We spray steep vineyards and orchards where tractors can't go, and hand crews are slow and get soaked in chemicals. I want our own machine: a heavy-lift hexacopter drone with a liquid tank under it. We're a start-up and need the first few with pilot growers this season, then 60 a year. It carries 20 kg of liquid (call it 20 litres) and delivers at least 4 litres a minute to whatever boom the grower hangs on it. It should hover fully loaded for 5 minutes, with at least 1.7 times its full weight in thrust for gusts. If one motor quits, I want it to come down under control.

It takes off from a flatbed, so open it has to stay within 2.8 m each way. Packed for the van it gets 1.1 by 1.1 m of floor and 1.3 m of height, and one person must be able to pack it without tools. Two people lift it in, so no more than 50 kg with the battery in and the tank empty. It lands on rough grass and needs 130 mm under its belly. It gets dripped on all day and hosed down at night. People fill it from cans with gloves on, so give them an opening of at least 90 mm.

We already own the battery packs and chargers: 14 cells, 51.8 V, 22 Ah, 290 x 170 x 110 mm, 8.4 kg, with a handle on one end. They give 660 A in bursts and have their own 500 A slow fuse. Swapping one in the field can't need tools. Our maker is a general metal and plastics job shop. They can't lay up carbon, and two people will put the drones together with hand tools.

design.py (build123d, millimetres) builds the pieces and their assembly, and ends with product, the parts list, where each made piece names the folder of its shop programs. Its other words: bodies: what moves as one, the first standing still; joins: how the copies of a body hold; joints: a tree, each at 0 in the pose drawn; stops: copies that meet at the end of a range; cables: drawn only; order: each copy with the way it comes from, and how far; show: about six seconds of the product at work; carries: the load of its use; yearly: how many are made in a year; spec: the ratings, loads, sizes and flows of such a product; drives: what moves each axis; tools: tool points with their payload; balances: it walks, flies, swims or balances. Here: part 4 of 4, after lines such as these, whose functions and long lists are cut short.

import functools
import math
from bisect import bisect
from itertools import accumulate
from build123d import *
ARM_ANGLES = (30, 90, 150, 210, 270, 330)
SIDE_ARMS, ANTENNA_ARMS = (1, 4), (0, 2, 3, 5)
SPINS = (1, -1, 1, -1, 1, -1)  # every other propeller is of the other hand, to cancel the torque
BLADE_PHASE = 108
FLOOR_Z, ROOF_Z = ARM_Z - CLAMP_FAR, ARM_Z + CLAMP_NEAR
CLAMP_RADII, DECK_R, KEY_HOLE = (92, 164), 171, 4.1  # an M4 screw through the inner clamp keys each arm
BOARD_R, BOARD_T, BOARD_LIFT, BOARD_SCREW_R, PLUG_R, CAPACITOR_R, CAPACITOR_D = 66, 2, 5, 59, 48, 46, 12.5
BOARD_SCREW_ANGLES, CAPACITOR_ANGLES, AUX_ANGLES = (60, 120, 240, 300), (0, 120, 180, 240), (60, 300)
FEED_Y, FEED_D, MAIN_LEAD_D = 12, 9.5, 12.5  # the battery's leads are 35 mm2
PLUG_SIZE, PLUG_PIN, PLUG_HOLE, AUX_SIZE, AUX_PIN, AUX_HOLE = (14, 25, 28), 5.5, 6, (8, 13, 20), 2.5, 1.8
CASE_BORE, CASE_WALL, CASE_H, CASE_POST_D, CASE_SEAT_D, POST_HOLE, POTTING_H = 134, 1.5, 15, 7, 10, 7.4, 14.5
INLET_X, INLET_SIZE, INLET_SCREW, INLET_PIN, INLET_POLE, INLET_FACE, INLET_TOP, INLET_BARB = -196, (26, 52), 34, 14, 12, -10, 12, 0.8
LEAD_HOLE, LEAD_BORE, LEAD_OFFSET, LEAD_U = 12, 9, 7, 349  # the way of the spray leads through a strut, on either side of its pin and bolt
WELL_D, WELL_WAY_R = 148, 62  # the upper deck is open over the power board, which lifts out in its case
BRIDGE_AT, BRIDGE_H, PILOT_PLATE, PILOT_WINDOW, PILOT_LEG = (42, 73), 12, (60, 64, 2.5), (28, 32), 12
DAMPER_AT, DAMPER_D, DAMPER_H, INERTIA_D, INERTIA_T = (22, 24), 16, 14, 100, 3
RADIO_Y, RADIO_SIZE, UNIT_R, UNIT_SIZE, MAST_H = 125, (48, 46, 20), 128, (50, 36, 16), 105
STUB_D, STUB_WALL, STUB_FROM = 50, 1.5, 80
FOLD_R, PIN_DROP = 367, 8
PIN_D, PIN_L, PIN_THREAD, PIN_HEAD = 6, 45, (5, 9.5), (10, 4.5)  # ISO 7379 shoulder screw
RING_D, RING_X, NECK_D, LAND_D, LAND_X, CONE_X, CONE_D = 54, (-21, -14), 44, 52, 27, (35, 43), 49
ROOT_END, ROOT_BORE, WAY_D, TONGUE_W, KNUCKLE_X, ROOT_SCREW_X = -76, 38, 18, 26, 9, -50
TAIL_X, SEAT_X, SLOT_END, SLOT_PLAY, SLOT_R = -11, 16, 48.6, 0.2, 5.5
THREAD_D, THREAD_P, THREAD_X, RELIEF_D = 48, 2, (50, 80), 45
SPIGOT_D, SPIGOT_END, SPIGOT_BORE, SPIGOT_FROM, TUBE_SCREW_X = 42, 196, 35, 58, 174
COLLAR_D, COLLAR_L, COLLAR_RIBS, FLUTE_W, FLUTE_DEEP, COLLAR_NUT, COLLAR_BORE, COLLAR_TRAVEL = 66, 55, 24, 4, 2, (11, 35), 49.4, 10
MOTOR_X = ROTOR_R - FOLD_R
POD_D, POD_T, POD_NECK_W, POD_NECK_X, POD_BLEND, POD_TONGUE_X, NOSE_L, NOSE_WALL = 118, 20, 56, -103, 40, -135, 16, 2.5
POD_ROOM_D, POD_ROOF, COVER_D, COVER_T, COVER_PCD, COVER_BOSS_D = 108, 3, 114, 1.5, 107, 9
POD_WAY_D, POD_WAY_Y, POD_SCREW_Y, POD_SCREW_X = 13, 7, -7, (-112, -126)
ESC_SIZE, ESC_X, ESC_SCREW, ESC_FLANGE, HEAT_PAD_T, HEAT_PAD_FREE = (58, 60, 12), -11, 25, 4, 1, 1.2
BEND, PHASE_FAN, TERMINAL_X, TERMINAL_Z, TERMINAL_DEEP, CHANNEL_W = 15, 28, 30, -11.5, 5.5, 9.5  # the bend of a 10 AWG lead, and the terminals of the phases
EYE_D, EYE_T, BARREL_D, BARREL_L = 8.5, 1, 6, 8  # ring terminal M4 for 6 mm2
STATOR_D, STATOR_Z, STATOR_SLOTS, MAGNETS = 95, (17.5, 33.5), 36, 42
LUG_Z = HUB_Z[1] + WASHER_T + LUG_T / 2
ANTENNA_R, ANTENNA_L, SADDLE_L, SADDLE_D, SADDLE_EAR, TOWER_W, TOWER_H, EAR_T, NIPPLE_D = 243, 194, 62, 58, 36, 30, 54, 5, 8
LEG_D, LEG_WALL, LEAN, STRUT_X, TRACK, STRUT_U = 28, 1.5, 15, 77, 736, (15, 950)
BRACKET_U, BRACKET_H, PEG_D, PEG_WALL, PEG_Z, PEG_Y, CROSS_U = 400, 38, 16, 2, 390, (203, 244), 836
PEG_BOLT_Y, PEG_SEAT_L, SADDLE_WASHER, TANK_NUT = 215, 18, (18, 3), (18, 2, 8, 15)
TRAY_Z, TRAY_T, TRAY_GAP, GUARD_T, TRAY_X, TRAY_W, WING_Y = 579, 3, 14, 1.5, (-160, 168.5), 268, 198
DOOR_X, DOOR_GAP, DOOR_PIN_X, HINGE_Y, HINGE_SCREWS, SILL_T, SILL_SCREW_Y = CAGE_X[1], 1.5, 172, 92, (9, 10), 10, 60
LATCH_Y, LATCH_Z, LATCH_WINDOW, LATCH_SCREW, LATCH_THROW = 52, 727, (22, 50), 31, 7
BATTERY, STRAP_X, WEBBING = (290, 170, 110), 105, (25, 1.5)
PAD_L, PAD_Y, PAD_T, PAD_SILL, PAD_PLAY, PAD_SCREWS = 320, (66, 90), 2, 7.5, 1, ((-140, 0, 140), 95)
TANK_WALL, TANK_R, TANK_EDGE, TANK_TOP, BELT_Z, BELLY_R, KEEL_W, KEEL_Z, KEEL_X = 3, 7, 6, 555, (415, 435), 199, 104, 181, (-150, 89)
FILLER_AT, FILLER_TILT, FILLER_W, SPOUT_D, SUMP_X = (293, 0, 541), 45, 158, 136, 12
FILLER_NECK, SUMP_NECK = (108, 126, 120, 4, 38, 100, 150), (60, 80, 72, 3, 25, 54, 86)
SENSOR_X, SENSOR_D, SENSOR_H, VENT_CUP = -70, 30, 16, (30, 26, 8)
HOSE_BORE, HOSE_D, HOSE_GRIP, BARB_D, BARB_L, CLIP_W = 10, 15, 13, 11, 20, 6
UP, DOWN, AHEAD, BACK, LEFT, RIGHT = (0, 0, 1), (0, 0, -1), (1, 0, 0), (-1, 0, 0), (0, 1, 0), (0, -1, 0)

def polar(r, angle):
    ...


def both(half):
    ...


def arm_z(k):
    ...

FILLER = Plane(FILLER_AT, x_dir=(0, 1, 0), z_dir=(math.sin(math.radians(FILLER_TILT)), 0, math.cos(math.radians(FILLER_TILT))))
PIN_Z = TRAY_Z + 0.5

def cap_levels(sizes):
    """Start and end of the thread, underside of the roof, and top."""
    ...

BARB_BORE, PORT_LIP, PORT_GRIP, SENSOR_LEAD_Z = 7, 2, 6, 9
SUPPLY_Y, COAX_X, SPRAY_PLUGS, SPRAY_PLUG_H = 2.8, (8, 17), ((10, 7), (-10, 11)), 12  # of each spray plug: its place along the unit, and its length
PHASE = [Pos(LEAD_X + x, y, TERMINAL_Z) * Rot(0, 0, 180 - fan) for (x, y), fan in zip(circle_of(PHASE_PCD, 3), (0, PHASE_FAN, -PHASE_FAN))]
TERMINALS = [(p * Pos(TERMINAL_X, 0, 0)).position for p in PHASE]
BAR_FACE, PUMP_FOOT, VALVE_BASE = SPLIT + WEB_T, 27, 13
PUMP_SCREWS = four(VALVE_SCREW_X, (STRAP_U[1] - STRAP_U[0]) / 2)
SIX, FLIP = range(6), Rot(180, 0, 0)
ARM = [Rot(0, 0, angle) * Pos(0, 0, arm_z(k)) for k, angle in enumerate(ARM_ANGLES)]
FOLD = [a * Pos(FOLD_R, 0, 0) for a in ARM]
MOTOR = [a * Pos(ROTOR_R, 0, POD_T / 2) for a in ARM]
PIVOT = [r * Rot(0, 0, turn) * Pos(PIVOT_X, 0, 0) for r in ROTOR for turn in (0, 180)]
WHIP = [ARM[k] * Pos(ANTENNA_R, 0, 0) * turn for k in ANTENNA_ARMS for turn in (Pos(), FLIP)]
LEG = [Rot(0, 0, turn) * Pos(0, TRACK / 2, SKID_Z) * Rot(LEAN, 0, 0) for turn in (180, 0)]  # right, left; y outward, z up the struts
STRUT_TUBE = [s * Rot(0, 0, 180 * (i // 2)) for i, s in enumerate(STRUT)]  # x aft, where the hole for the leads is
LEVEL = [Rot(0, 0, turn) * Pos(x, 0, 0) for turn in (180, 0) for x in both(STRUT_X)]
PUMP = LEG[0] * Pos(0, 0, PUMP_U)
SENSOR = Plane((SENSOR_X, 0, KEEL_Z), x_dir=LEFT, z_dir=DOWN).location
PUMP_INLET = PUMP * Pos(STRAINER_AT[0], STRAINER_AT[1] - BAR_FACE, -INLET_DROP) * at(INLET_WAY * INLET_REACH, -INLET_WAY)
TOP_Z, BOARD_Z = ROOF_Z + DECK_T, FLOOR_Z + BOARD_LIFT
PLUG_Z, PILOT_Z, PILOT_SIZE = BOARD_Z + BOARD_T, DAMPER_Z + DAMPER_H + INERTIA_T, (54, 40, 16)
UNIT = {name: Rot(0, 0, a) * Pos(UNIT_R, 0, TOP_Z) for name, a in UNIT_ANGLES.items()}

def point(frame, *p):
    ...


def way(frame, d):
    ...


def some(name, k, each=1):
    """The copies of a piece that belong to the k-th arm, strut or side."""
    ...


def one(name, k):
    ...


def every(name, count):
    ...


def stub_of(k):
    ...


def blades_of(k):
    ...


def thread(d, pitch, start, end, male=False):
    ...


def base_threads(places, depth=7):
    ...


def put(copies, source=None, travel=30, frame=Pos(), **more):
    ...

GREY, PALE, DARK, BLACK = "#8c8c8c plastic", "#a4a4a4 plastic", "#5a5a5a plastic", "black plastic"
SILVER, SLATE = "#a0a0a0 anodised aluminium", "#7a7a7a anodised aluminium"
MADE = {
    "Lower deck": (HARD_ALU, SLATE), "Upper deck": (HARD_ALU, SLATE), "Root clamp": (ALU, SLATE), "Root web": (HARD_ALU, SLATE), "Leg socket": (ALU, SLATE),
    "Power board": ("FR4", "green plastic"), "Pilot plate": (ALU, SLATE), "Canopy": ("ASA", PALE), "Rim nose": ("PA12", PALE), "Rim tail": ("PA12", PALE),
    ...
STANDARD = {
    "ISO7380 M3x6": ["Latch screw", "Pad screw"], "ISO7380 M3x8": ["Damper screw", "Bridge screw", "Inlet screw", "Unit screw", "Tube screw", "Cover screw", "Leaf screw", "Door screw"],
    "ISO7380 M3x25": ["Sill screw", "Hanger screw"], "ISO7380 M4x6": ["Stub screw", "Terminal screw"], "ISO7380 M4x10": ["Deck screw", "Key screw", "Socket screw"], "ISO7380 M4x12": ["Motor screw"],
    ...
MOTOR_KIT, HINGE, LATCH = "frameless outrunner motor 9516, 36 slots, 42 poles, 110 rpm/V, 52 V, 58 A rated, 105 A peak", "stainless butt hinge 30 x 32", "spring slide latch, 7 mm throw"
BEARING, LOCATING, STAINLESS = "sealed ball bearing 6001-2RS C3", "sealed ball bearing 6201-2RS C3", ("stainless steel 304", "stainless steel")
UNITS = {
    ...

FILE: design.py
    "Locating outer ring": (LOCATING, "bearing steel 100Cr6", "steel", 25, []), "Locating inner ring": (LOCATING, "bearing steel 100Cr6", "steel", 12, []),
    "Bearing shim": ("shim ring DIN 988 22 x 32 x 1, stainless", *STAINLESS, 3.3, []), "Circlip": ("internal circlip DIN 472 32 x 1.2, stainless", "stainless spring steel 301", "stainless steel", 2.2, []),
    "Preload spring": ("crest-to-crest wave spring 27.5 x 23.5, free length 22, 80 N at 15", "stainless spring steel 301", "stainless steel", 4, []),
    "Speed controller": ("potted sensorless speed controller with 1 m supply and signal leads and three M4 phase terminals, 14 cells, 120 A", "aluminium", BLACK, 105,
                         [thread(4, 0.7, t, t + Vector(UP) * TERMINAL_DEEP) for t in TERMINALS]),
    "Phase lug": ("insulated crimp ring terminal M4 for 6 mm2, tinned copper", "copper", "yellow plastic", 1.5, []),
    "Heat pad": ("self-adhesive insulating thermal pad 58 x 60 x 1.2", "silicone", "grey rubber", 8, []),
    "Hinge pin": ("shoulder screw ISO 7379 6 x 45, M5, hardened stainless", "stainless steel 420", "stainless steel", 14, [thread(5, 0.8, (0, 0, 0), (0, 0, -PIN_THREAD[1]), True)]),
    "Spring shim": ("support ring DIN 988 S 6 x 12 x 1.2, stainless", *STAINLESS, 0.8, []), "Friction washer": ("phenolic friction washer 6.2 x 17 x 0.5", "phenolic laminate", "brown plastic", 0.15, []),
    "Hinge spring": ("disc spring DIN 2093 A 12.5, five nested, free height 3.8, 2740 N at 3.6", "stainless spring steel 301", "stainless steel", 2.5, []),
    "Blade spring": ("disc spring DIN 2093 C 25, free height 1.6, 570 N at 1", "stainless spring steel 301", "stainless steel", 2, []),
    "Blade washer": ("PTFE-faced stainless thrust washer 12.2 x 30 x 0.5", *STAINLESS, 2, []),
    "Spring pin": ("coiled spring pin ISO 8750 4 x 35, stainless", *STAINLESS, 2, []),
    "Hanger spacer": ("plain aluminium spacer for M3, 8 x 14", "aluminium", SILVER, 1.6, []),
    "Saddle washer": ("nylon saddle washer M6 for 16 mm tube", "PA6", BLACK, 1, []),
    "Tank nut": ("stainless sleeve nut M6 with an 18 mm head", *STAINLESS, 6, [thread(6, 1, (0, 0, -TANK_NUT[3]), (0, 0, -2))]),
    "Breather": ("two-way membrane vent with a barbed 4 mm stem, oleophobic ePTFE, 5 L/min of air at 25 mbar, tight to liquid at 0.3 bar", "PP", GREY, 4, []),
    "Level sensor": ("ultrasonic level sensor with a barbed 22 mm body and a sealed plug, 0 to 400 mm, CAN, 5 V 0.3 W, IP67", "PP", DARK, 20, []),
    "Grommet": ("edge grommet for a 148 mm hole in 2.5 mm sheet", "rubber EPDM", "black rubber", 8, []), "Port grommet": ("top-hat tank grommet for a 28 mm hole and a 22 mm barb", "rubber EPDM", "black rubber", 3, []),
    "Lead bush": ("three-hole cable seal for a 14 mm hole and 5 mm leads", "rubber EPDM", "black rubber", 1, []), "Strut bush": ("split nylon cable bush for a 12 mm hole", "PA6", BLACK, 0.4, []),
    "Way bush": ("split nylon cable bush for a 13 mm hole", "PA6", BLACK, 0.3, []), "Strut plug": ("nylon blanking plug for a 12 mm hole", "PA6", BLACK, 0.4, []),
    "Arm plug": ("keyed, latching two-pole plug with crimp contacts and board socket, IP67, 70 A, 150 A for 30 s", "PA6", "yellow plastic", 24, []),
    "Auxiliary plug": ("keyed, latching two-pole plug and board socket, IP67, 15 A", "PA6", "yellow plastic", 4, []),
    "Potting": ("clear two-part polyurethane potting compound, Shore A 50, 130 mL", "polyurethane rubber", "clear", 140, []),
    "Battery socket": ("keyed anti-spark panel inlet with 14 mm pins, sealed screw terminals for 35 mm2 and a Hall current sensor, IP67, 400 A, 800 A for 30 s", "PA6", BLACK, 100,
                       base_threads([(0, y) for y in both(INLET_SCREW)], 6)),
    "Battery plug": ("keyed, latching anti-spark plug with sunk 14 mm contacts, IP67, 400 A, 800 A for 30 s", "PA6", BLACK, 70, []),
    "Damper": ("hollow silicone vibration mount 16 x 14, 0.8 N/mm each way, with M3 stud and M3 thread", "steel", "black rubber", 3,
               [thread(3, 0.5, (0, 0, 0), (0, 0, -8), True), thread(3, 0.5, (0, 0, DAMPER_H), (0, 0, DAMPER_H - 6))]),
    "Bridge post": ("hexagon standoff M3 x 12 with stud, stainless", *STAINLESS, 2.5, [thread(3, 0.5, (0, 0, 0), (0, 0, -8), True), thread(3, 0.5, (0, 0, BRIDGE_H), (0, 0, BRIDGE_H - 7))]),
    "Flight controller": ("flight controller with gyroscopes, accelerometers, barometer and horn, sealed plugs, IP67, 5 V 3 W", "aluminium", BLACK, 56, []),
    "Radio": ("data and video radio with four booted MMCX antenna ports, IP67, 12 V 6 W", "aluminium", BLACK, 85, []),
    "Power module": ("potted power module with sealed plugs, IP67, 60 V to 5 V 5 A and 12 V 3 A", "aluminium", BLACK, 45, []),
    "Receiver": ("control receiver with kill channel, IP67, 5 V 1 W", "ABS", BLACK, 25, []),
    "Spray controller": ("potted spray controller, IP67, 60 V: 3 A pump driver, two 12 V solenoid drivers with flyback diodes, flowmeter input, CAN, JWPF sockets 100 V 3 A", "aluminium", BLACK, 50, []),
    "Satellite receiver": ("satellite receiver and compass on a mast, IP67, 5 V 1 W", "ABS", BLACK, 60, []),
    "Antenna": ("rod antenna 50 ohm with bulkhead stud and MMCX pigtail", "ABS", PALE, 30, [thread(8, 0.75, (0, 0, 0), (0, 0, -10), True)]),
    "Pump": ("diaphragm pump with 80-mesh strainer and a potted two-core lead, IP67, 52 V 60 W, 5 L/min", "PA6", GREY, 440, [thread(4, 0.7, (x, 0, z), (x, -10, z)) for x, z in PUMP_SCREWS]),
    "Flow valve": ("twin solenoid valve with flowmeter and a potted six-core lead, IP67, 12 V 4 W", "PA6", DARK, 90, []),
    "Suction hose": ("EPDM hose 10 x 15, cut to 130", "rubber EPDM", "black rubber", 15, []), "Dip hose": ("EPDM hose 10 x 15, cut to 190", "rubber EPDM", "black rubber", 21, []),
    "Delivery hose": ("hard nylon tube 7 x 10, cut to 33 and chamfered for O-ring ports", "PA12", "white plastic", 2, []), "Hose clip": ("stainless ear clip 14.6 x 6", *STAINLESS, 2, []),
    "Sill leaf": (HINGE, *STAINLESS, 13, []), "Door leaf": (HINGE, *STAINLESS, 9, []),
    "Latch case": (LATCH, "PA6", DARK, 16, [thread(3, 0.5, (0, 0, z), (-5.2, 0, z)) for z in both(LATCH_SCREW)]), "Latch bolt": (LATCH, "PA6", PALE, 5, []),
    "Battery": ("lithium polymer pack in a hard case with a handle, 14 cells, 51.8 V 22 Ah 30 C, with protection board, thermistor, 500 A slow fuse and 35 mm2 leads", "ABS", DARK, 8400, []),
    "Battery strap": ("25 mm webbing strap with cam buckle", "fabric", "black fabric", 35, [])}

pieces = {name: {"folder": name.lower().replace(" ", "_"), "material": material, "finish": finish} for name, (material, finish) in MADE.items()}
HIGH_TENSILE = ("Blade bolt", "Hub screw")  # the other screws and nuts are stainless, against the spray
pieces |= {name: {"bought": f"{size} A2", "finish": "stainless steel"} if size.startswith("ISO") and name not in HIGH_TENSILE else {"bought": size} for size, names in STANDARD.items() for name in names}
pieces |= {name: {"bought": what, "material": material, "finish": finish, "grams": grams, **({"threads": threads} if threads else {})} for name, (what, material, finish, grams, threads) in UNITS.items()}
pieces["Circlip"]["flexible"] = True
for name in STANDARD["CLINCH M3"]:  # hardened, for the hard decks, and set after anodising
    pieces[name]["finish"] = "stainless steel"
for name in ("Suction hose", "Dip hose"):
    pieces[name]["tube"] = HOSE_D
# The collar's thread and cone keep their hard anodising, and run greased on the bare thread of the arm.
pieces["Hinge arm"]["threads"] = [thread(THREAD_D, THREAD_P, (THREAD_X[1], 0, 0), (THREAD_X[0], 0, 0), True)]
pieces["Lock collar"]["threads"] = [thread(THREAD_D, THREAD_P, (COLLAR_NUT[0], 0, 0), (COLLAR_NUT[1], 0, 0))]
for name, sizes in (("Filler", FILLER_NECK), ("Sump", SUMP_NECK)):
    pieces[f"{name} neck"]["threads"] = [thread(*sizes[2:4], (0, 0, sizes[4]), (0, 0, 3 + 2 * sizes[3]), True)]
    pieces[f"{name} cap"]["threads"] = [thread(*sizes[2:4], *[(0, 0, z) for z in cap_levels(sizes)[:2]])]

# ---------------------------------------------------------------- bodies, joints and joins
RIM = ["Rim corner A-1", "Rim corner B-2", "Rim corner A-2", "Rim corner B-1", "Rim nose-1", "Rim tail-1"]
UNLOCK, FOLD_END, BLADE_END, DOOR_END = 360 * COLLAR_TRAVEL / THREAD_P, 90, 92, 62
ROTOR_RPM, ROTOR_RATED, ROTOR_PEAK = 4200, 5, 9  # 0.0868 N m an ampere; a loaded hover takes 4.3 N m at 3050 rpm, and 4200 rpm takes 8.2 N m and gives 200 N
bodies, joints, stops, drives = {"frame": []}, [], [], []
# Every screw that goes into tapped metal has thread locker, and every nut to M5 a nylon insert; only the locker on the rotors' retainers is listed, as glue
joins = [["Flight controller-1", "Inertia plate-1", "glue"],  # double-sided foam tape
         ["Battery plug-1", "Battery socket-1", "snap"], ["Potting-1", "Power board-1", "glue"], ["Potting-1", "Board case-1", "glue"],
         *[[nut, "Lower deck-1", "press"] for nut in every("Board nut", 4)], *[[nut, "Upper deck-1", "press"] for nut in every("Unit nut", 12)],
         *[[plug, "Power board-1", "solder"] for plug in every("Arm plug", 6) + every("Auxiliary plug", 2)],  # each is a mated pair, of which only the socket is soldered
         *[[strap, "Battery-1", "tie"] for strap in every("Battery strap", 2)],  # drawn tight by its buckle
         *[[one("Rim insert", i), rim, "press"] for i, rim in enumerate(RIM)],  # knurled, and set hot
         *[[one(bush, k), one(seat, k), "press"] for bush, seat in (("Lead bush", "Stator carrier"), ("Way bush", "Motor pod")) for k in SIX],
         *[[one("Strut plug" if i % 2 else "Strut bush", i // 2), one("Strut", i), "press"] for i in range(4)],
         ["Delivery hose-1", "Pump-1", "press"], ["Delivery hose-1", "Flow valve-1", "press"],  # sealed by the O-rings of the ports
         ["Dip hose-1", "Outlet spigot-1", "press"], ["Suction hose-1", "Outlet spigot-1", "press"], ["Suction hose-1", "Pump-1", "press"],
         *[[one("Hose clip", i), name, "crimp"] for i, name in enumerate(("Dip hose-1", "Suction hose-1", "Suction hose-1"))],
         ["Sump gasket-1", "Sump cap-1", "press"], ["Filler gasket-1", "Filler cap-1", "press"], ["Breather-1", "Filler cap-1", "press"], *[[grommet, "Tank-1", "press"] for grommet in every("Port grommet", 2)],
         ["Outlet spigot-1", "Port grommet-1", "press"], ["Level sensor-1", "Port grommet-2", "press"],
         *[[name, "Tank-1", "weld"] for name in ("Filler neck-1", "Sump neck-1", *every("Tank bush", 4))],
         *[[one("Spring pin", i), one("Strut", i // 2), "press"] for i in range(8)],  # 4.3 when free, and drawn as sprung into their holes
         *[[one("Retainer screw", k), one("Motor shaft", k), "glue"] for k in SIX],  # thread locker
         *[[rim, "Canopy-1", "glue"] for rim in RIM]]
for i in range(4):
    joins += [[one("Tank peg", i), one("Tank bracket", i), "glue"], [one("Skid sleeve", i), one("Skid", i // 2), "press"], [one("Skid tee", i), one("Skid", i // 2), "clamp"],
              *[[one(name, i), one("Strut", i), "clamp"] for name in ("Skid tee", "Tank bracket", "Tray clamp")],
              *[[half, one("Strut", i), "clamp"] for half in some("Rung half", i // 2, 2) + every("Pump strap", 4) * (i < 2)]]
for k in SIX:
    n = k + 1
    bodies[f"arm {n}"] = [*[one(name, k) for name in ("Hinge arm", "Hinge pin", "Friction shoe", "Spring shim", "Pin washer", "Pin nut", "Collar O-ring", "Arm taper", "Arm tube", "Tube screw", "Motor pod", "Pod cover",
                                                     "Heat pad", "Speed controller", "Stator carrier", "Stator", "Preload spring", "Lead bush", "Way bush", "Bearing outer ring", "Bearing O-ring", "Locating outer ring",
                                                     "Bearing shim", "Circlip")],
                          *some("Hinge spring", k, 2), *some("Arm nose", k, 2), *some("Pod screw", k, 2), *some("Cover screw", k, 3), *some("Controller screw", k, 2), *some("Motor screw", k, 4),
                          *some("Phase lug", k, 3), *some("Terminal screw", k, 3)]
    bodies[f"collar {n}"] = [one("Lock collar", k)]
    bodies[f"rotor {n}"] = [*[one(name, k) for name in ("Bell", "Magnet ring", "Motor shaft", "Bearing spacer", "Shaft retainer", "Retainer screw", "Blade hub", "Hub cap", "Bearing inner ring", "Locating inner ring")],
                            *some("Hub screw", k, 4), *some("Blade washer", k, 4), *some("Blade spring", k, 2), *some("Blade bolt", k, 2)]
    stowed = {f"rotor {n}": 90 - BLADE_PHASE, f"blade {n}a": -90, f"blade {n}b": 90}  # side by side and outboard, so that they hang plumb from a folded arm
    joints += [{"name": f"fold {n}", "type": "hinge", "on": "frame", "moves": f"arm {n}", "at": point(FOLD[k], 0, 0, -PIN_DROP), "axis": way(FOLD[k], LEFT), "range": [0, FOLD_END],
                "after": {f"lock {n}": UNLOCK, **stowed}, "holds_by": [one("Lock collar", k), one("Hinge root", k)]},  # undone, its drag keeps the arm from falling on its stop: the pin's nut is set for 23 N at the pod, with the pin upright
               {"name": f"lock {n}", "type": "screw", "on": f"arm {n}", "moves": f"collar {n}", "at": point(FOLD[k], THREAD_X[0], 0, 0), "axis": way(FOLD[k], AHEAD), "pitch": THREAD_P, "range": [0, UNLOCK],
                "holds_by": [one("Collar O-ring", k), one("Lock collar", k)]},
               {"name": f"rotor {n}", "type": "hinge", "on": f"arm {n}", "moves": f"rotor {n}", "at": point(MOTOR[k], 0, 0, STATOR_Z[0]), "axis": UP}]
    for i, letter in enumerate("ab"):
        bodies[f"blade {n}{letter}"] = [blades_of(k)[i], one("Blade bush", 2 * k + i)]
        joins.append([*bodies[f"blade {n}{letter}"], "overmould"])
        joints.append({"name": f"blade {n}{letter}", "type": "hinge", "on": f"rotor {n}", "moves": f"blade {n}{letter}", "at": point(PIVOT[2 * k + i], 0, 0, LUG_Z), "axis": UP,
                       "range": [-BLADE_END, BLADE_END], "holds_by": [one("Blade washer", 4 * k + 2 * i + 1), blades_of(k)[i]]})  # the disc spring gives 1.2 N m of friction; the blade's weight asks 0.2
    stops += [{"joint": f"fold {n}", "at": end, "between": [one("Hinge arm", k), one("Hinge root", k)]} for end in (0, FOLD_END)]
    stops += [{"joint": f"lock {n}", "at": UNLOCK, "between": [one("Lock collar", k), one("Arm taper", k)]}]
    drives.append({"joint": f"rotor {n}", "by": [one("Stator", k), one("Magnet ring", k)], "rated": ROTOR_RATED, "peak": ROTOR_PEAK, "speed": 6 * ROTOR_RPM})
    joins += [[one(a, k), one(b, k), how] for a, b, how in (("Arm taper", "Hinge arm", "glue"), ("Arm tube", "Arm taper", "glue"), ("Pin spacer", "Hinge root", "press"), ("Heat pad", "Pod cover", "glue"),
                                                            ("Stator", "Stator carrier", "glue"), ("Motor shaft", "Bell", "press"),
                                                            ("Magnet ring", "Bell", "glue"), ("Locating outer ring", "Stator carrier", "glue"))]  # these two with retaining compound for 180 C
    joins += [[one("Hinge root", k), stub_of(k), "glue"], *[[nose, one("Arm tube", k), "glue"] for nose in some("Arm nose", k, 2)], *[[clamp, stub_of(k), "clamp"] for clamp in some("Root clamp", k, 2)],
              *[[washer, one("Hinge root", k), "glue"] for washer in some("Friction washer", k, 2)]]
bodies |= {"door": ["Door-1", *every("Door leaf", 2), *every("Door screw", 4), *every("Door nut", 4), *every("Latch case", 2), *every("Latch screw", 4)],
           "bolt 1": ["Latch bolt-1"], "bolt 2": ["Latch bolt-2"], "cap": ["Filler cap-1", "Filler gasket-1", "Breather-1"], "sump cap": ["Sump cap-1", "Sump gasket-1"]}
joints += [{"name": "door", "type": "hinge", "on": "frame", "moves": "door", "at": [DOOR_PIN_X, 0, PIN_Z], "axis": LEFT, "range": [0, DOOR_END], "after": {"latch 1": -LATCH_THROW, "latch 2": -LATCH_THROW},
            "holds_by": ["Latch bolt-1", "Cage-1"]},
           *[{"name": f"latch {i + 1}", "type": "slide", "on": "door", "moves": f"bolt {i + 1}", "at": [DOOR_X - 8, y, LATCH_Z], "axis": UP, "range": [-LATCH_THROW, 0],
              "holds_by": [one("Latch bolt", i), one("Latch case", i)]} for i, y in enumerate(both(LATCH_Y))],
           {"name": "filler", "type": "screw", "on": "frame", "moves": "cap", "at": FILLER_AT, "axis": way(FILLER.location, UP), "pitch": FILLER_NECK[3], "range": [0, 1800], "comes_out": True,
            "holds_by": ["Filler gasket-1", "Filler neck-1"]},
           {"name": "drain", "type": "screw", "on": "frame", "moves": "sump cap", "at": [SUMP_X, 0, KEEL_Z], "axis": DOWN, "pitch": SUMP_NECK[3], "range": [0, 1800], "comes_out": True,
            "holds_by": ["Sump gasket-1", "Sump neck-1"]}]

# ---------------------------------------------------------------- cables
# Supply: 51.8 V from the pack (58.8 V full, 660 A at its 30 C), through its own 500 A slow fuse, by two 35 mm2 leads and the anti-spark plug (400 A, 800 A for 30 s) to the power board.
# It gives 100 A in hover empty and 175 A loaded (6 minutes; the leads warm by 35 K). Full thrust, 1.9 times the take-off weight, takes 26.4 kW for seconds:
# 560 A from a fresh pack and 650 A from one that sags to 41 V. That is 130% of the fuse, which holds it for longer than the 2 minutes in which it would empty the pack.
# The inlet's Hall sensor reports that current to the flight controller, which corrects the compass by it.
# Each arm: 51.8 V by a 125 A fuse, 29 A in a loaded hover and 93 to 108 A peak, from its plug (70 A, 150 A for 30 s) by two 10 AWG leads to its 120 A speed controller.
# These leads are potted into the controller and drawn through the arm; their contacts are then latched into the keyed plug, so the poles can't be changed over.
# Three 10 AWG phase leads come from the stator, by ring terminals that are screwed down and sealed over with silicone: 50 A in a loaded hover, 105 A peak.
# Each speed controller takes its pulses from the flight controller by one three-core lead. The motors have no brakes or encoders.
# Power module: 51.8 V by a 5 A fuse; it gives 5 V 5 A to the flight controller, and through it to both receivers and the level sensor, and 12 V 3 A to the radios, by a lead each.
# Spray controller: 51.8 V by a 5 A fuse, and CAN from the flight controller. The pump (two cores, 58.8 V at most, 1.2 A) and the valve (six cores, for its two coils, 12 V 0.33 A,
# and the flowmeter) each have a potted lead. Both are drawn up the right front strut, and their contacts latched into sealed JWPF plugs (100 V 3 A) at the controller.
# Level sensor: one four-core CAN lead, up the left rear strut to the flight controller. That sounds its horn at 20 litres, and doesn't start the motors with more in the tank.
# Each antenna's pigtail ends in an MMCX plug of 3.5 mm, which passes its clamp and stub, and is plugged into a radio before the hood goes on.
# Stop: the receiver's kill channel ends all six pulse trains; pulling the battery plug cuts every drive.
def run(body, frame, *stations):
    return [[body, point(frame, *p), way(frame, d)] for p, d in stations]


def cable(d, colour, *runs):
    return {"d": d, "finish": f"{colour} rubber", "through": [station for part in runs for station in part]}


def down_the_arm(k, y, z, pod_z):
    """From inside the stub, over the hinge pin and through the pod's tongue to the speed controller; the wave in the tube is the 15 mm that folding takes."""
    in_pod = (POD_TONGUE_X - 8, -POD_ROOM_D / 2, ESC_X - ESC_SIZE[0] / 2)
    return (run("frame", FOLD[k], ((ROOT_END, y, z), AHEAD), ((RING_X[1], y, z), AHEAD)) +
            run(f"arm {k + 1}", FOLD[k], ((SEAT_X + 10, y, z), AHEAD), ((SPIGOT_END, y, z), AHEAD), ((SPIGOT_END + 36, y, z + 14), AHEAD), ((SPIGOT_END + 82, y, z - 14), AHEAD),
                *[((MOTOR_X + x, POD_WAY_Y + y, pod_z), AHEAD) for x in in_pod]))


def up_the_strut(i, side, d):
    """In at the bush, and up past the spring pin and the cross bolt."""
    y, past, x = side * (d + 0.2) / 2, side * LEAD_OFFSET, -3
    return run("frame", STRUT_TUBE[i], ((LEG_D / 2 + 4, y, LEAD_U), BACK), ((LEG_D / 2 - 3, y, LEAD_U), BACK), ((x, y, LEAD_U + 14), UP), ((x, past, BRACKET_U - 8), UP), ((x, past, STRUT_U[1]), UP))


def on_deck(*stations):
    """In heights above the upper deck."""
    return run("frame", Pos(0, 0, TOP_Z), *stations)


def inward(name, y, z):
    """From the end of a small unit that faces the well."""
    return run("frame", UNIT[name], ((-UNIT_SIZE[0] / 2, y, z), BACK))


cables, MAIN_BEND, OVER_PLATE = [], 40, INERTIA_D / 2 + 4
PLUG_TOP, AUX_TOP, PORT_H, PILOT_END, PILOT_SIDE = PLUG_Z + PLUG_SIZE[2], PLUG_Z + AUX_SIZE[2], PILOT_Z + 8 - TOP_Z, PILOT_SIZE[0] / 2, PILOT_SIZE[1] / 2
for k in SIX:
    z0, body = arm_z(k), f"arm {k + 1}"
    for side, colour in ((1, "red"), (-1, "black")):
        y = side * PLUG_PIN
        entry = [((PLUG_R + BEND, y, PLUG_TOP + BEND - z0), AHEAD), ((STUB_FROM + 15, y, 15), (1, 0, -0.2))] if k in SIDE_ARMS else [((STUB_FROM, y, -10), AHEAD)]
        cables.append(cable(5, colour, run("frame", ARM[k], ((PLUG_R, y, PLUG_TOP - z0), UP), *entry), down_the_arm(k, side * SUPPLY_Y, 1.5, -1.6)))
    pilot_top = PILOT_Z + PILOT_SIZE[2] - z0
    cables.append(cable(3, "white", run("frame", ARM[k], ((15, 0, pilot_top), UP), ((38, 0, pilot_top + 22), AHEAD), ((WELL_WAY_R, 0, pilot_top - 2), DOWN), ((WELL_WAY_R, 0, 26), DOWN), ((WELL_WAY_R + 18, 0, 8), AHEAD)),
                        down_the_arm(k, 0, 6.4, 2.6)))
    for phase, colour in zip(PHASE, ("yellow", "orange", "blue")):
        z = -BARREL_D / 2
        cables.append(cable(5, colour, run(body, MOTOR[k] * phase, ((0, 0, STATOR_Z[0] - 4 - TERMINAL_Z), DOWN), ((0, 0, z + BEND), DOWN), *[((BEND + x, 0, z), AHEAD) for x in (0, BARREL_L - 2)])))
for k in ANTENNA_ARMS:
    fore, left = (math.copysign(1, v) for v in polar(1, ARM_ANGLES[k]))
    for side, x in zip((1, -1), COAX_X):
        y = fore * left * (11 + 3 * side)
        cables.append(cable(2.5, "black", run("frame", ARM[k], ((ANTENNA_R, 0, side * (TOWER_H - 10)), (0, 0, -side)), ((ANTENNA_R, 0, side * 23), (0, 0, -side)), ((ANTENNA_R - 13, 0, side * 11), BACK),
                                ((ANTENNA_R - 70, 1.3 * y, side * 6), BACK), ((STUB_FROM, y, 2), BACK)),
                            on_deck(((fore * x, left * 40, -4), UP), ((fore * x, left * 58, 14), (0, left, 0)), ((fore * x, left * (RADIO_Y - RADIO_SIZE[1] / 2 + 5), 14), (0, left, 0)))))
for side, colour in ((1, "red"), (-1, "black")):
    y, over = side * INLET_POLE, FLOOR_Z + INLET_TOP + MAIN_BEND + (MAIN_LEAD_D + 0.5) * (side > 0)  # one over the other, between the two rear arms
    cables += [cable(MAIN_LEAD_D, colour, run("frame", Pos(), ((-BATTERY[0] / 2, y, TRAY_Z + 85), BACK), ((INLET_X, y, TRAY_Z + 136), UP), ((INLET_X, y, FLOOR_Z + INLET_FACE - 26), UP))),
               cable(MAIN_LEAD_D, colour, run("frame", Pos(), ((INLET_X, y, FLOOR_Z), UP), ((INLET_X, y, over - MAIN_BEND), UP), ((INLET_X + MAIN_BEND, y, over), AHEAD), ((-CLAMP_RADII[0], 0, over), AHEAD),
                                              ((-MAIN_BEND - 6, side * 3, over), (1, side * 0.2, 0)), *[((0, side * FEED_Y, z), DOWN) for z in (FLOOR_Z + POTTING_H, PLUG_Z)]))]
for name, angle, side in zip(("Power module", "Spray controller"), AUX_ANGLES, (1, -1)):
    cables += [cable(4, "black", inward(name, 10 * side, 12), on_deck(((*polar(WELL_WAY_R + 2, 39 * side), -12), DOWN)), run("frame", Pos(), ((*polar(PLUG_R, angle), AUX_TOP), DOWN))),
               cable(3, "grey", inward(name, -2 * side, 11), on_deck(((OVER_PLATE, 8 * side, PORT_H), BACK), ((PILOT_END, 8 * side, PORT_H), BACK)))]
for side, (x, _), start, half in zip(both(1), SPRAY_PLUGS, both(BAR_FACE + 4), (PUMP_FOOT, VALVE_BASE)):  # the pump's lead, and the valve's
    cables.append(cable(4, "black", run("frame", PUMP, ((-half, start, 0), BACK)), up_the_strut(0, side, 4), run("frame", UNIT["Spray controller"], ((x, -26, 52), (0.3, 1, 0)), ((x, 0, UNIT_SIZE[2] + SPRAY_PLUG_H), DOWN))))
RADIO_END = RADIO_SIZE[0] / 2
cables += [
    cable(3, "red", run("frame", UNIT["Power module"], ((-12, UNIT_SIZE[1] / 2, 9), LEFT)), on_deck(((68, 92, 9), BACK), ((RADIO_END, RADIO_Y - 14, 10), BACK))),
    cable(3, "red", inward("Power module", -11, 5), on_deck(((76, 0, 5), RIGHT), ((66, -70, 5), (-0.3, -1, 0)), ((RADIO_END, 14 - RADIO_Y, 10), BACK))),
    *[cable(3, "grey", on_deck(*[((-12.5, s * y, z), (0, -s, 0)) for y, z in ((RADIO_Y - RADIO_SIZE[1] / 2, 7), (OVER_PLATE - 4, PORT_H), (PILOT_SIDE, PORT_H))])) for s in (1, -1)],
    cable(3, "grey", inward("Receiver", 0, 9), on_deck(((-OVER_PLATE, 0, PORT_H), AHEAD), ((-PILOT_END, 0, PORT_H), AHEAD))),
    cable(3, "grey", on_deck(((UNIT_R - 25, 0, MAST_H + 4), BACK), ((PILOT_END, 0, PORT_H), BACK))),
    cable(3, "grey", run("frame", Pos(), ((INLET_X, 22, FLOOR_Z + INLET_TOP), UP)), on_deck(((INLET_X, 22, -10), UP), ((INLET_X + 45, 16, PORT_H), AHEAD), ((-PILOT_END, 7, PORT_H), AHEAD))),
    cable(3, "black", run("frame", SENSOR, ((SENSOR_D, 0, SENSOR_LEAD_Z), AHEAD)), run("frame", STRUT_TUBE[2], ((LEG_D / 2 + 28, 24, LEAD_U - 14), (0, -1, 0.7))), up_the_strut(2, 1, 3),
          on_deck(((-STRUT_X, 84, PORT_H + 4), RIGHT), ((-STRUT_X, 40, PORT_H), RIGHT), ((-OVER_PLATE, 14, PORT_H), AHEAD), ((-PILOT_END, 14, PORT_H), AHEAD)))]

# ---------------------------------------------------------------- order of assembly
# Each hose is bent onto its nipples with its clips already on it, and the clips are then crimped
# The dip hose is clipped to the spigot on the bench, and goes through the grommet ahead of it; here it is listed after the spigot
order = []
for k in SIX:
    n, f = k + 1, FOLD[k]
    upper, lower = ([one(f"{name} {side} ring", k) for side in ("outer", "inner")] for name in ("Bearing", "Locating"))
    order += [
        {"group": f"bell {n}", "steps": [put(one("Bell", k)), put(one("Magnet ring", k), DOWN), put(one("Motor shaft", k), UP, 60)]},
        {"group": f"cover {n}", "steps": [put(one("Pod cover", k)), put(one("Heat pad", k), UP)]},
        {"group": f"motor {n}", "steps": [put(one("Stator carrier", k)), put(one("Bearing O-ring", k), in_place="opened"), put(upper, DOWN, 50), put(one("Stator", k), UP), put(one("Lead bush", k), DOWN),
                                         put(f"@bell {n}", UP, 60), put([one("Bearing spacer", k), one("Preload spring", k)], DOWN, 50), put(one("Bearing shim", k), DOWN), put(lower, DOWN),
                                         put(one("Circlip", k), in_place="opened"), put(one("Shaft retainer", k), DOWN), put(one("Retainer screw", k), DOWN),
                                         put(one("Motor pod", k), DOWN), put(some("Motor screw", k, 4), DOWN, 40), put(one("Way bush", k), BACK, 10, f),
                                         put(one("Speed controller", k), DOWN), put(some("Controller screw", k, 2), DOWN, 40), put(some("Phase lug", k, 3), DOWN), put(some("Terminal screw", k, 3), DOWN),
                                         put(f"@cover {n}", DOWN), put(some("Cover screw", k, 3), DOWN)]},
        {"group": f"taper {n}", "steps": [put(one("Arm taper", k)), put(one("Collar O-ring", k), in_place="opened")]},
        {"group": f"tongue {n}", "steps": [put(one("Hinge root", k)), put(one("Pin spacer", k), LEFT, 40, f), *[put(washer, side, 20, f) for washer, side in zip(some("Friction washer", k, 2), (LEFT, RIGHT))]]},
        {"group": f"arm {n}", "steps": [put(one("Hinge arm", k)), put(f"@tongue {n}", BACK, 70, f), put(one("Hinge pin", k), LEFT, 60, f),
                                       *[put(copy, RIGHT, 25, f) for copy in (one("Friction shoe", k), one("Spring shim", k), *some("Hinge spring", k, 2), one("Pin washer", k), one("Pin nut", k))],
                                       put(one("Lock collar", k), AHEAD, 170, f),
                                       put(f"@taper {n}", AHEAD, 130, f), put(one("Arm tube", k), AHEAD, 60, f), put(one("Tube screw", k), DOWN), put(some("Arm nose", k, 2), AHEAD, 70, f),
                                       put(f"@motor {n}", AHEAD, 90, f), put(some("Pod screw", k, 2), DOWN, 40), put(stub_of(k), BACK, 70, f), put(one("Stub screw", k), DOWN)]}]
deck_screws = lambda upper: [one("Deck screw", i) for i in range(36) if ((i % 3 == 0) != (i // 6 in SIDE_ARMS)) == upper]
clamp_screws = lambda arms: [copy for k in arms for copy in (one("Key screw", k), *some("Clamp screw", k, 2))]
order += [
    {"group": "board", "steps": [put("Power board-1"), put(every("Arm plug", 6) + every("Auxiliary plug", 2), UP), put("Board case-1", DOWN), put("Potting-1", in_place="poured")]},
    {"group": "pilot", "steps": [put("Pilot plate-1"), put(every("Damper", 4), UP), put(every("Damper nut", 4), DOWN), put("Inertia plate-1", UP), put(every("Damper screw", 4), UP), put("Flight controller-1", UP)]},
    {"group": "roof", "steps": [put("Upper deck-1"), put(every("Unit nut", 12), DOWN), put(["Grommet-1", *every("Strut collar", 4), *every("Bridge post", 4)], UP), put(every("Collar screw", 8), UP),
                                put(every("Post nut", 4) + every("Collar nut", 8), DOWN)]},
    {"group": "door", "steps": [put("Door-1"), *[put([one("Latch case", i), one("Latch bolt", i)], BACK) for i in range(2)], put(every("Latch screw", 4), AHEAD),
                                *[put([one("Door leaf", i), one("Sill leaf", i)], AHEAD) for i in range(2)], put(every("Door screw", 4), AHEAD), put(every("Door nut", 4), BACK)]},
    {"group": "tray", "steps": [put("Guard plate-1"), put(["Sill-1", "Rear rail-1", *every("Hanger spacer", 2)], UP), put("Tray-1", UP), put(every("Battery pad", 2), UP), put(every("Pad screw", 6), UP),
                                put(every("Sill screw", 2) + every("Hanger screw", 2) + every("Rail screw", 2), DOWN, 40),
                                put(every("Sill nut", 2) + every("Hanger nut", 2) + every("Rail nut", 2), UP), put("@door", AHEAD), put(every("Leaf screw", 4), AHEAD), put("Cage-1", UP, 200), put(every("Cage screw", 8), UP)]},
    {"group": "sump cap", "steps": [put("Sump cap-1"), put("Sump gasket-1", UP, 40)]},
    {"group": "tank", "steps": [put("Tank-1"), put(every("Tank bush", 4), DOWN, 45), put("Sump neck-1", DOWN), put("Filler neck-1", UP, 30, FILLER.location),
                                put("Port grommet-1", RIGHT, 90), put("Outlet spigot-1", RIGHT, 90), put("Dip hose-1", in_place="threaded"), put("Hose clip-1", in_place="opened"),
                                put("Port grommet-2", DOWN), put("Level sensor-1", DOWN),
                                put(every("Tank nut", 4), UP, 140), put("@sump cap", DOWN, 40)]},
    {"group": "cap", "steps": [put("Filler cap-1"), put(["Filler gasket-1", "Breather-1"], DOWN, 50, FILLER.location)]},
    *[{"group": f"bracket {i + 1}", "steps": [put(one("Tank bracket", i)), put(one("Tank peg", i), RIGHT, 40, LEVEL[i])]} for i in range(4)],
    *[{"group": f"skid {s + 1}", "steps": [put(one("Skid", s)), *[put(one("Skid tee", 2 * s + i), (x, 0, 0), 400, LEG[s]) for i, x in enumerate(both(1))],
                                          *[put(one("Skid sleeve", 2 * s + i), (x, 0, 0), 260, LEG[s]) for i, x in enumerate(both(1))]]} for s in range(2)],
    {"group": "hood", "steps": [put("Canopy-1"), put(RIM, DOWN), put(every("Rim insert", 6), DOWN)]},
    *[{"group": f"root {k + 1}", "steps": [put(one("Root web", 2 * k)), put(some("Root clamp", k, 2), side, 30, ARM[k]), put(one("Root web", 2 * k + 1), side, 30, ARM[k]),
                                         *[put([one("Web screw", 4 * k + i + j) for j in (0, 2)], [s * v for v in side], 20, ARM[k]) for i, s in enumerate(both(1))]]}
      for k, side in ((k, RIGHT if k in SIDE_ARMS else LEFT) for k in SIX)],
    put("Lower deck-1"), put(every("Board nut", 4), DOWN), put([f"@root {k + 1}" for k in SIX], UP), put(every("Leg socket", 4) + ["Battery socket-1"], UP),
    put(every("Socket screw", 16) + deck_screws(False) + every("Inlet screw", 2), DOWN),
    *[put(f"@arm {k + 1}", AHEAD, 140, ARM[k]) for k in SIX], put(clamp_screws(SIDE_ARMS), DOWN, 50), put("@roof", UP), put(clamp_screws(ANTENNA_ARMS) + deck_screws(True), UP, 50),
    # All that may need changing goes in from above, once the frame is closed.
    put("@board", UP, 130), put(every("Board screw", 4), UP, 130), put("@pilot", UP), put(every("Bridge screw", 4), UP),
    put([*every("Radio", 2), "Power module-1", "Receiver-1", "Spray controller-1", "Satellite receiver-1"], UP), put(every("Unit screw", 12), UP)]
for s, leg in enumerate(LEG):
    order += [put(some("Strut", s, 2), DOWN, 150, leg), *[put(one("Strut bolt", 2 * s + i), (x, 0, 0), 55, leg) for i, x in enumerate(both(1))],
              put(some("Tray clamp", s, 2), DOWN, 600, leg), put([f"@bracket {2 * s + i}" for i in (1, 2)], DOWN, 430, leg),
              put(some("Pinch screw", s, 2), LEFT, 30, leg), put(some("Pinch nut", s, 2), RIGHT, 6, leg), put(some("Bracket screw", s, 4), AHEAD, 25, leg), put(some("Bracket nut", s, 4), BACK, 10, leg),
              put(f"@skid {s + 1}", DOWN, 60, leg), put(some("Tee screw", s, 8), LEFT, 30, leg), put(some("Tee nut", s, 8), RIGHT, 10, leg),
              *[put(one("Spring pin", 4 * s + 2 * i), (x, 0, 0), 40, leg) for i, x in enumerate(both(1))], put(some("Spring pin", s, 4)[1::2], LEFT, 40, leg)]
saddles = every("Saddle washer", 8)
order += [put("@tray", BACK, 450), put(every("Tray bolt", 4), DOWN, 40), put(every("Tray nut", 4), UP), put(saddles[::2], UP, 10),
          {"put": ["@tank"], "path": [[0, 0, 1], [700, 0, 0]]}, put(saddles[1::2], DOWN, 10), put(every("Tank bolt", 4), DOWN, 60)]
for i, name, leg in ((0, "Rung half", LEG[0]), (1, "Rung half", LEG[1]), (3, "Pump strap", LEG[0]), (2, "Pump strap", LEG[0])):
    outer, inner = some(name, i % 2, 2)
    order += [put(outer, LEFT, 30, leg), {"put": [inner], "path": [way(leg, (0, 0, -30)), way(leg, (0, -30, 0))]}, put(some("Bar screw", i, 2), LEFT, 30, leg), put(some("Bar nut", i, 2), RIGHT, 10, leg)]
order += [put(every("Strut bush", 2) + every("Strut plug", 2), BACK, 20), {"put": ["Pump-1"], "path": [way(LEG[0], (0, -8, 0)), way(LEG[0], (0, 0, -200))]}, put("Delivery hose-1", LEFT, 30, LEG[0]),
          put("Flow valve-1", LEFT, 30, LEG[0]), put(every("Pump screw", 4), LEFT, 30, LEG[0]),
          put("Suction hose-1", in_place="threaded"), put(["Hose clip-2", "Hose clip-3"], in_place="opened"),
          *[{"group": f"antenna {i + 1}", "steps": [put(one("Antenna clamp", i)), put(one("Antenna nut", i), LEFT, 30, w), put(one("Antenna", i), UP, 20, w)]} for i, w in enumerate(WHIP)],
          *[put(f"@antenna {i + 1}", UP, 30, w) for i, w in enumerate(WHIP)], put(every("Ear screw", 8), UP),
          *[{"put": some("Ear nut", i, 2), "path": [[0, 0, -40], way(ARM[k], (150, 0, 0))]} for i, k in enumerate(ANTENNA_ARMS)],
          put("@hood", UP, 340), put(every("Rim screw", 6), DOWN, 15), put("@cap", UP, 50, FILLER.location),
          {"put": ["Battery-1"], "path": [[0, 0, PAD_SILL - PAD_T + 1], [-380, 0, 0]]}, put(every("Battery strap", 2), in_place="threaded"), put("Battery plug-1", DOWN, 20)]
for k in SIX:
    washers, blades = some("Blade washer", k, 4), [f"blade {k + 1}{letter}" for letter in "ab"]
    order += [{"group": blade, "steps": [put(bodies[blade][0]), put(bodies[blade][1], UP)]} for blade in blades]  # as moulded together
    order += [put(copies, UP, 50) for copies in (one("Blade hub", k), some("Hub screw", k, 4), washers[::2], [f"@{blade}" for blade in blades], washers[1::2], some("Blade spring", k, 2), one("Hub cap", k), some("Blade bolt", k, 2))]


def on_all(joint, value):
    return {joint.format(k + 1): value[k] if isinstance(value, list) else value for k in SIX}


def spun(turns, more=0):
    return on_all("rotor {}", [360 * turns * spin + more for spin in SPINS])


product = {
    "name": "Heavy-lift folding hexacopter",
    "yearly": 60,
    "pieces": pieces, "bodies": bodies, "joins": joins, "joints": joints, "stops": stops, "drives": drives, "cables": cables, "order": order,
    "tools": [{"on": "Tank-1", "at": [0, 0, BELT_Z[0]], "payload_kg": 20}],
    "balances": True,  # it flies
    "carries": [{"on": ["Tank-1"], "newtons": 200}],  # 20 litres, over which the level sensor keeps the motors from starting
    "show": [{"move": spun(5), "seconds": 2.5, "steady": True}, {"move": spun(6, 90 - BLADE_PHASE), "seconds": 1},
             {"move": on_all("blade {}a", -90) | on_all("blade {}b", 90) | on_all("lock {}", UNLOCK), "seconds": 1}, {"move": on_all("fold {}", FOLD_END), "seconds": 1.5}],
    "spec": {"grams": 38000, "volts": 51.8, "flows": [{"of": "water", "bar": 0.05, "in": [0, 0, BELT_Z[0]], "out": point(PUMP_INLET, 0, 0, HOSE_GRIP), "bore": 6}],
             "loads": [{"on": "Blade hub-1", "newtons": 265, "way": UP}]},
}
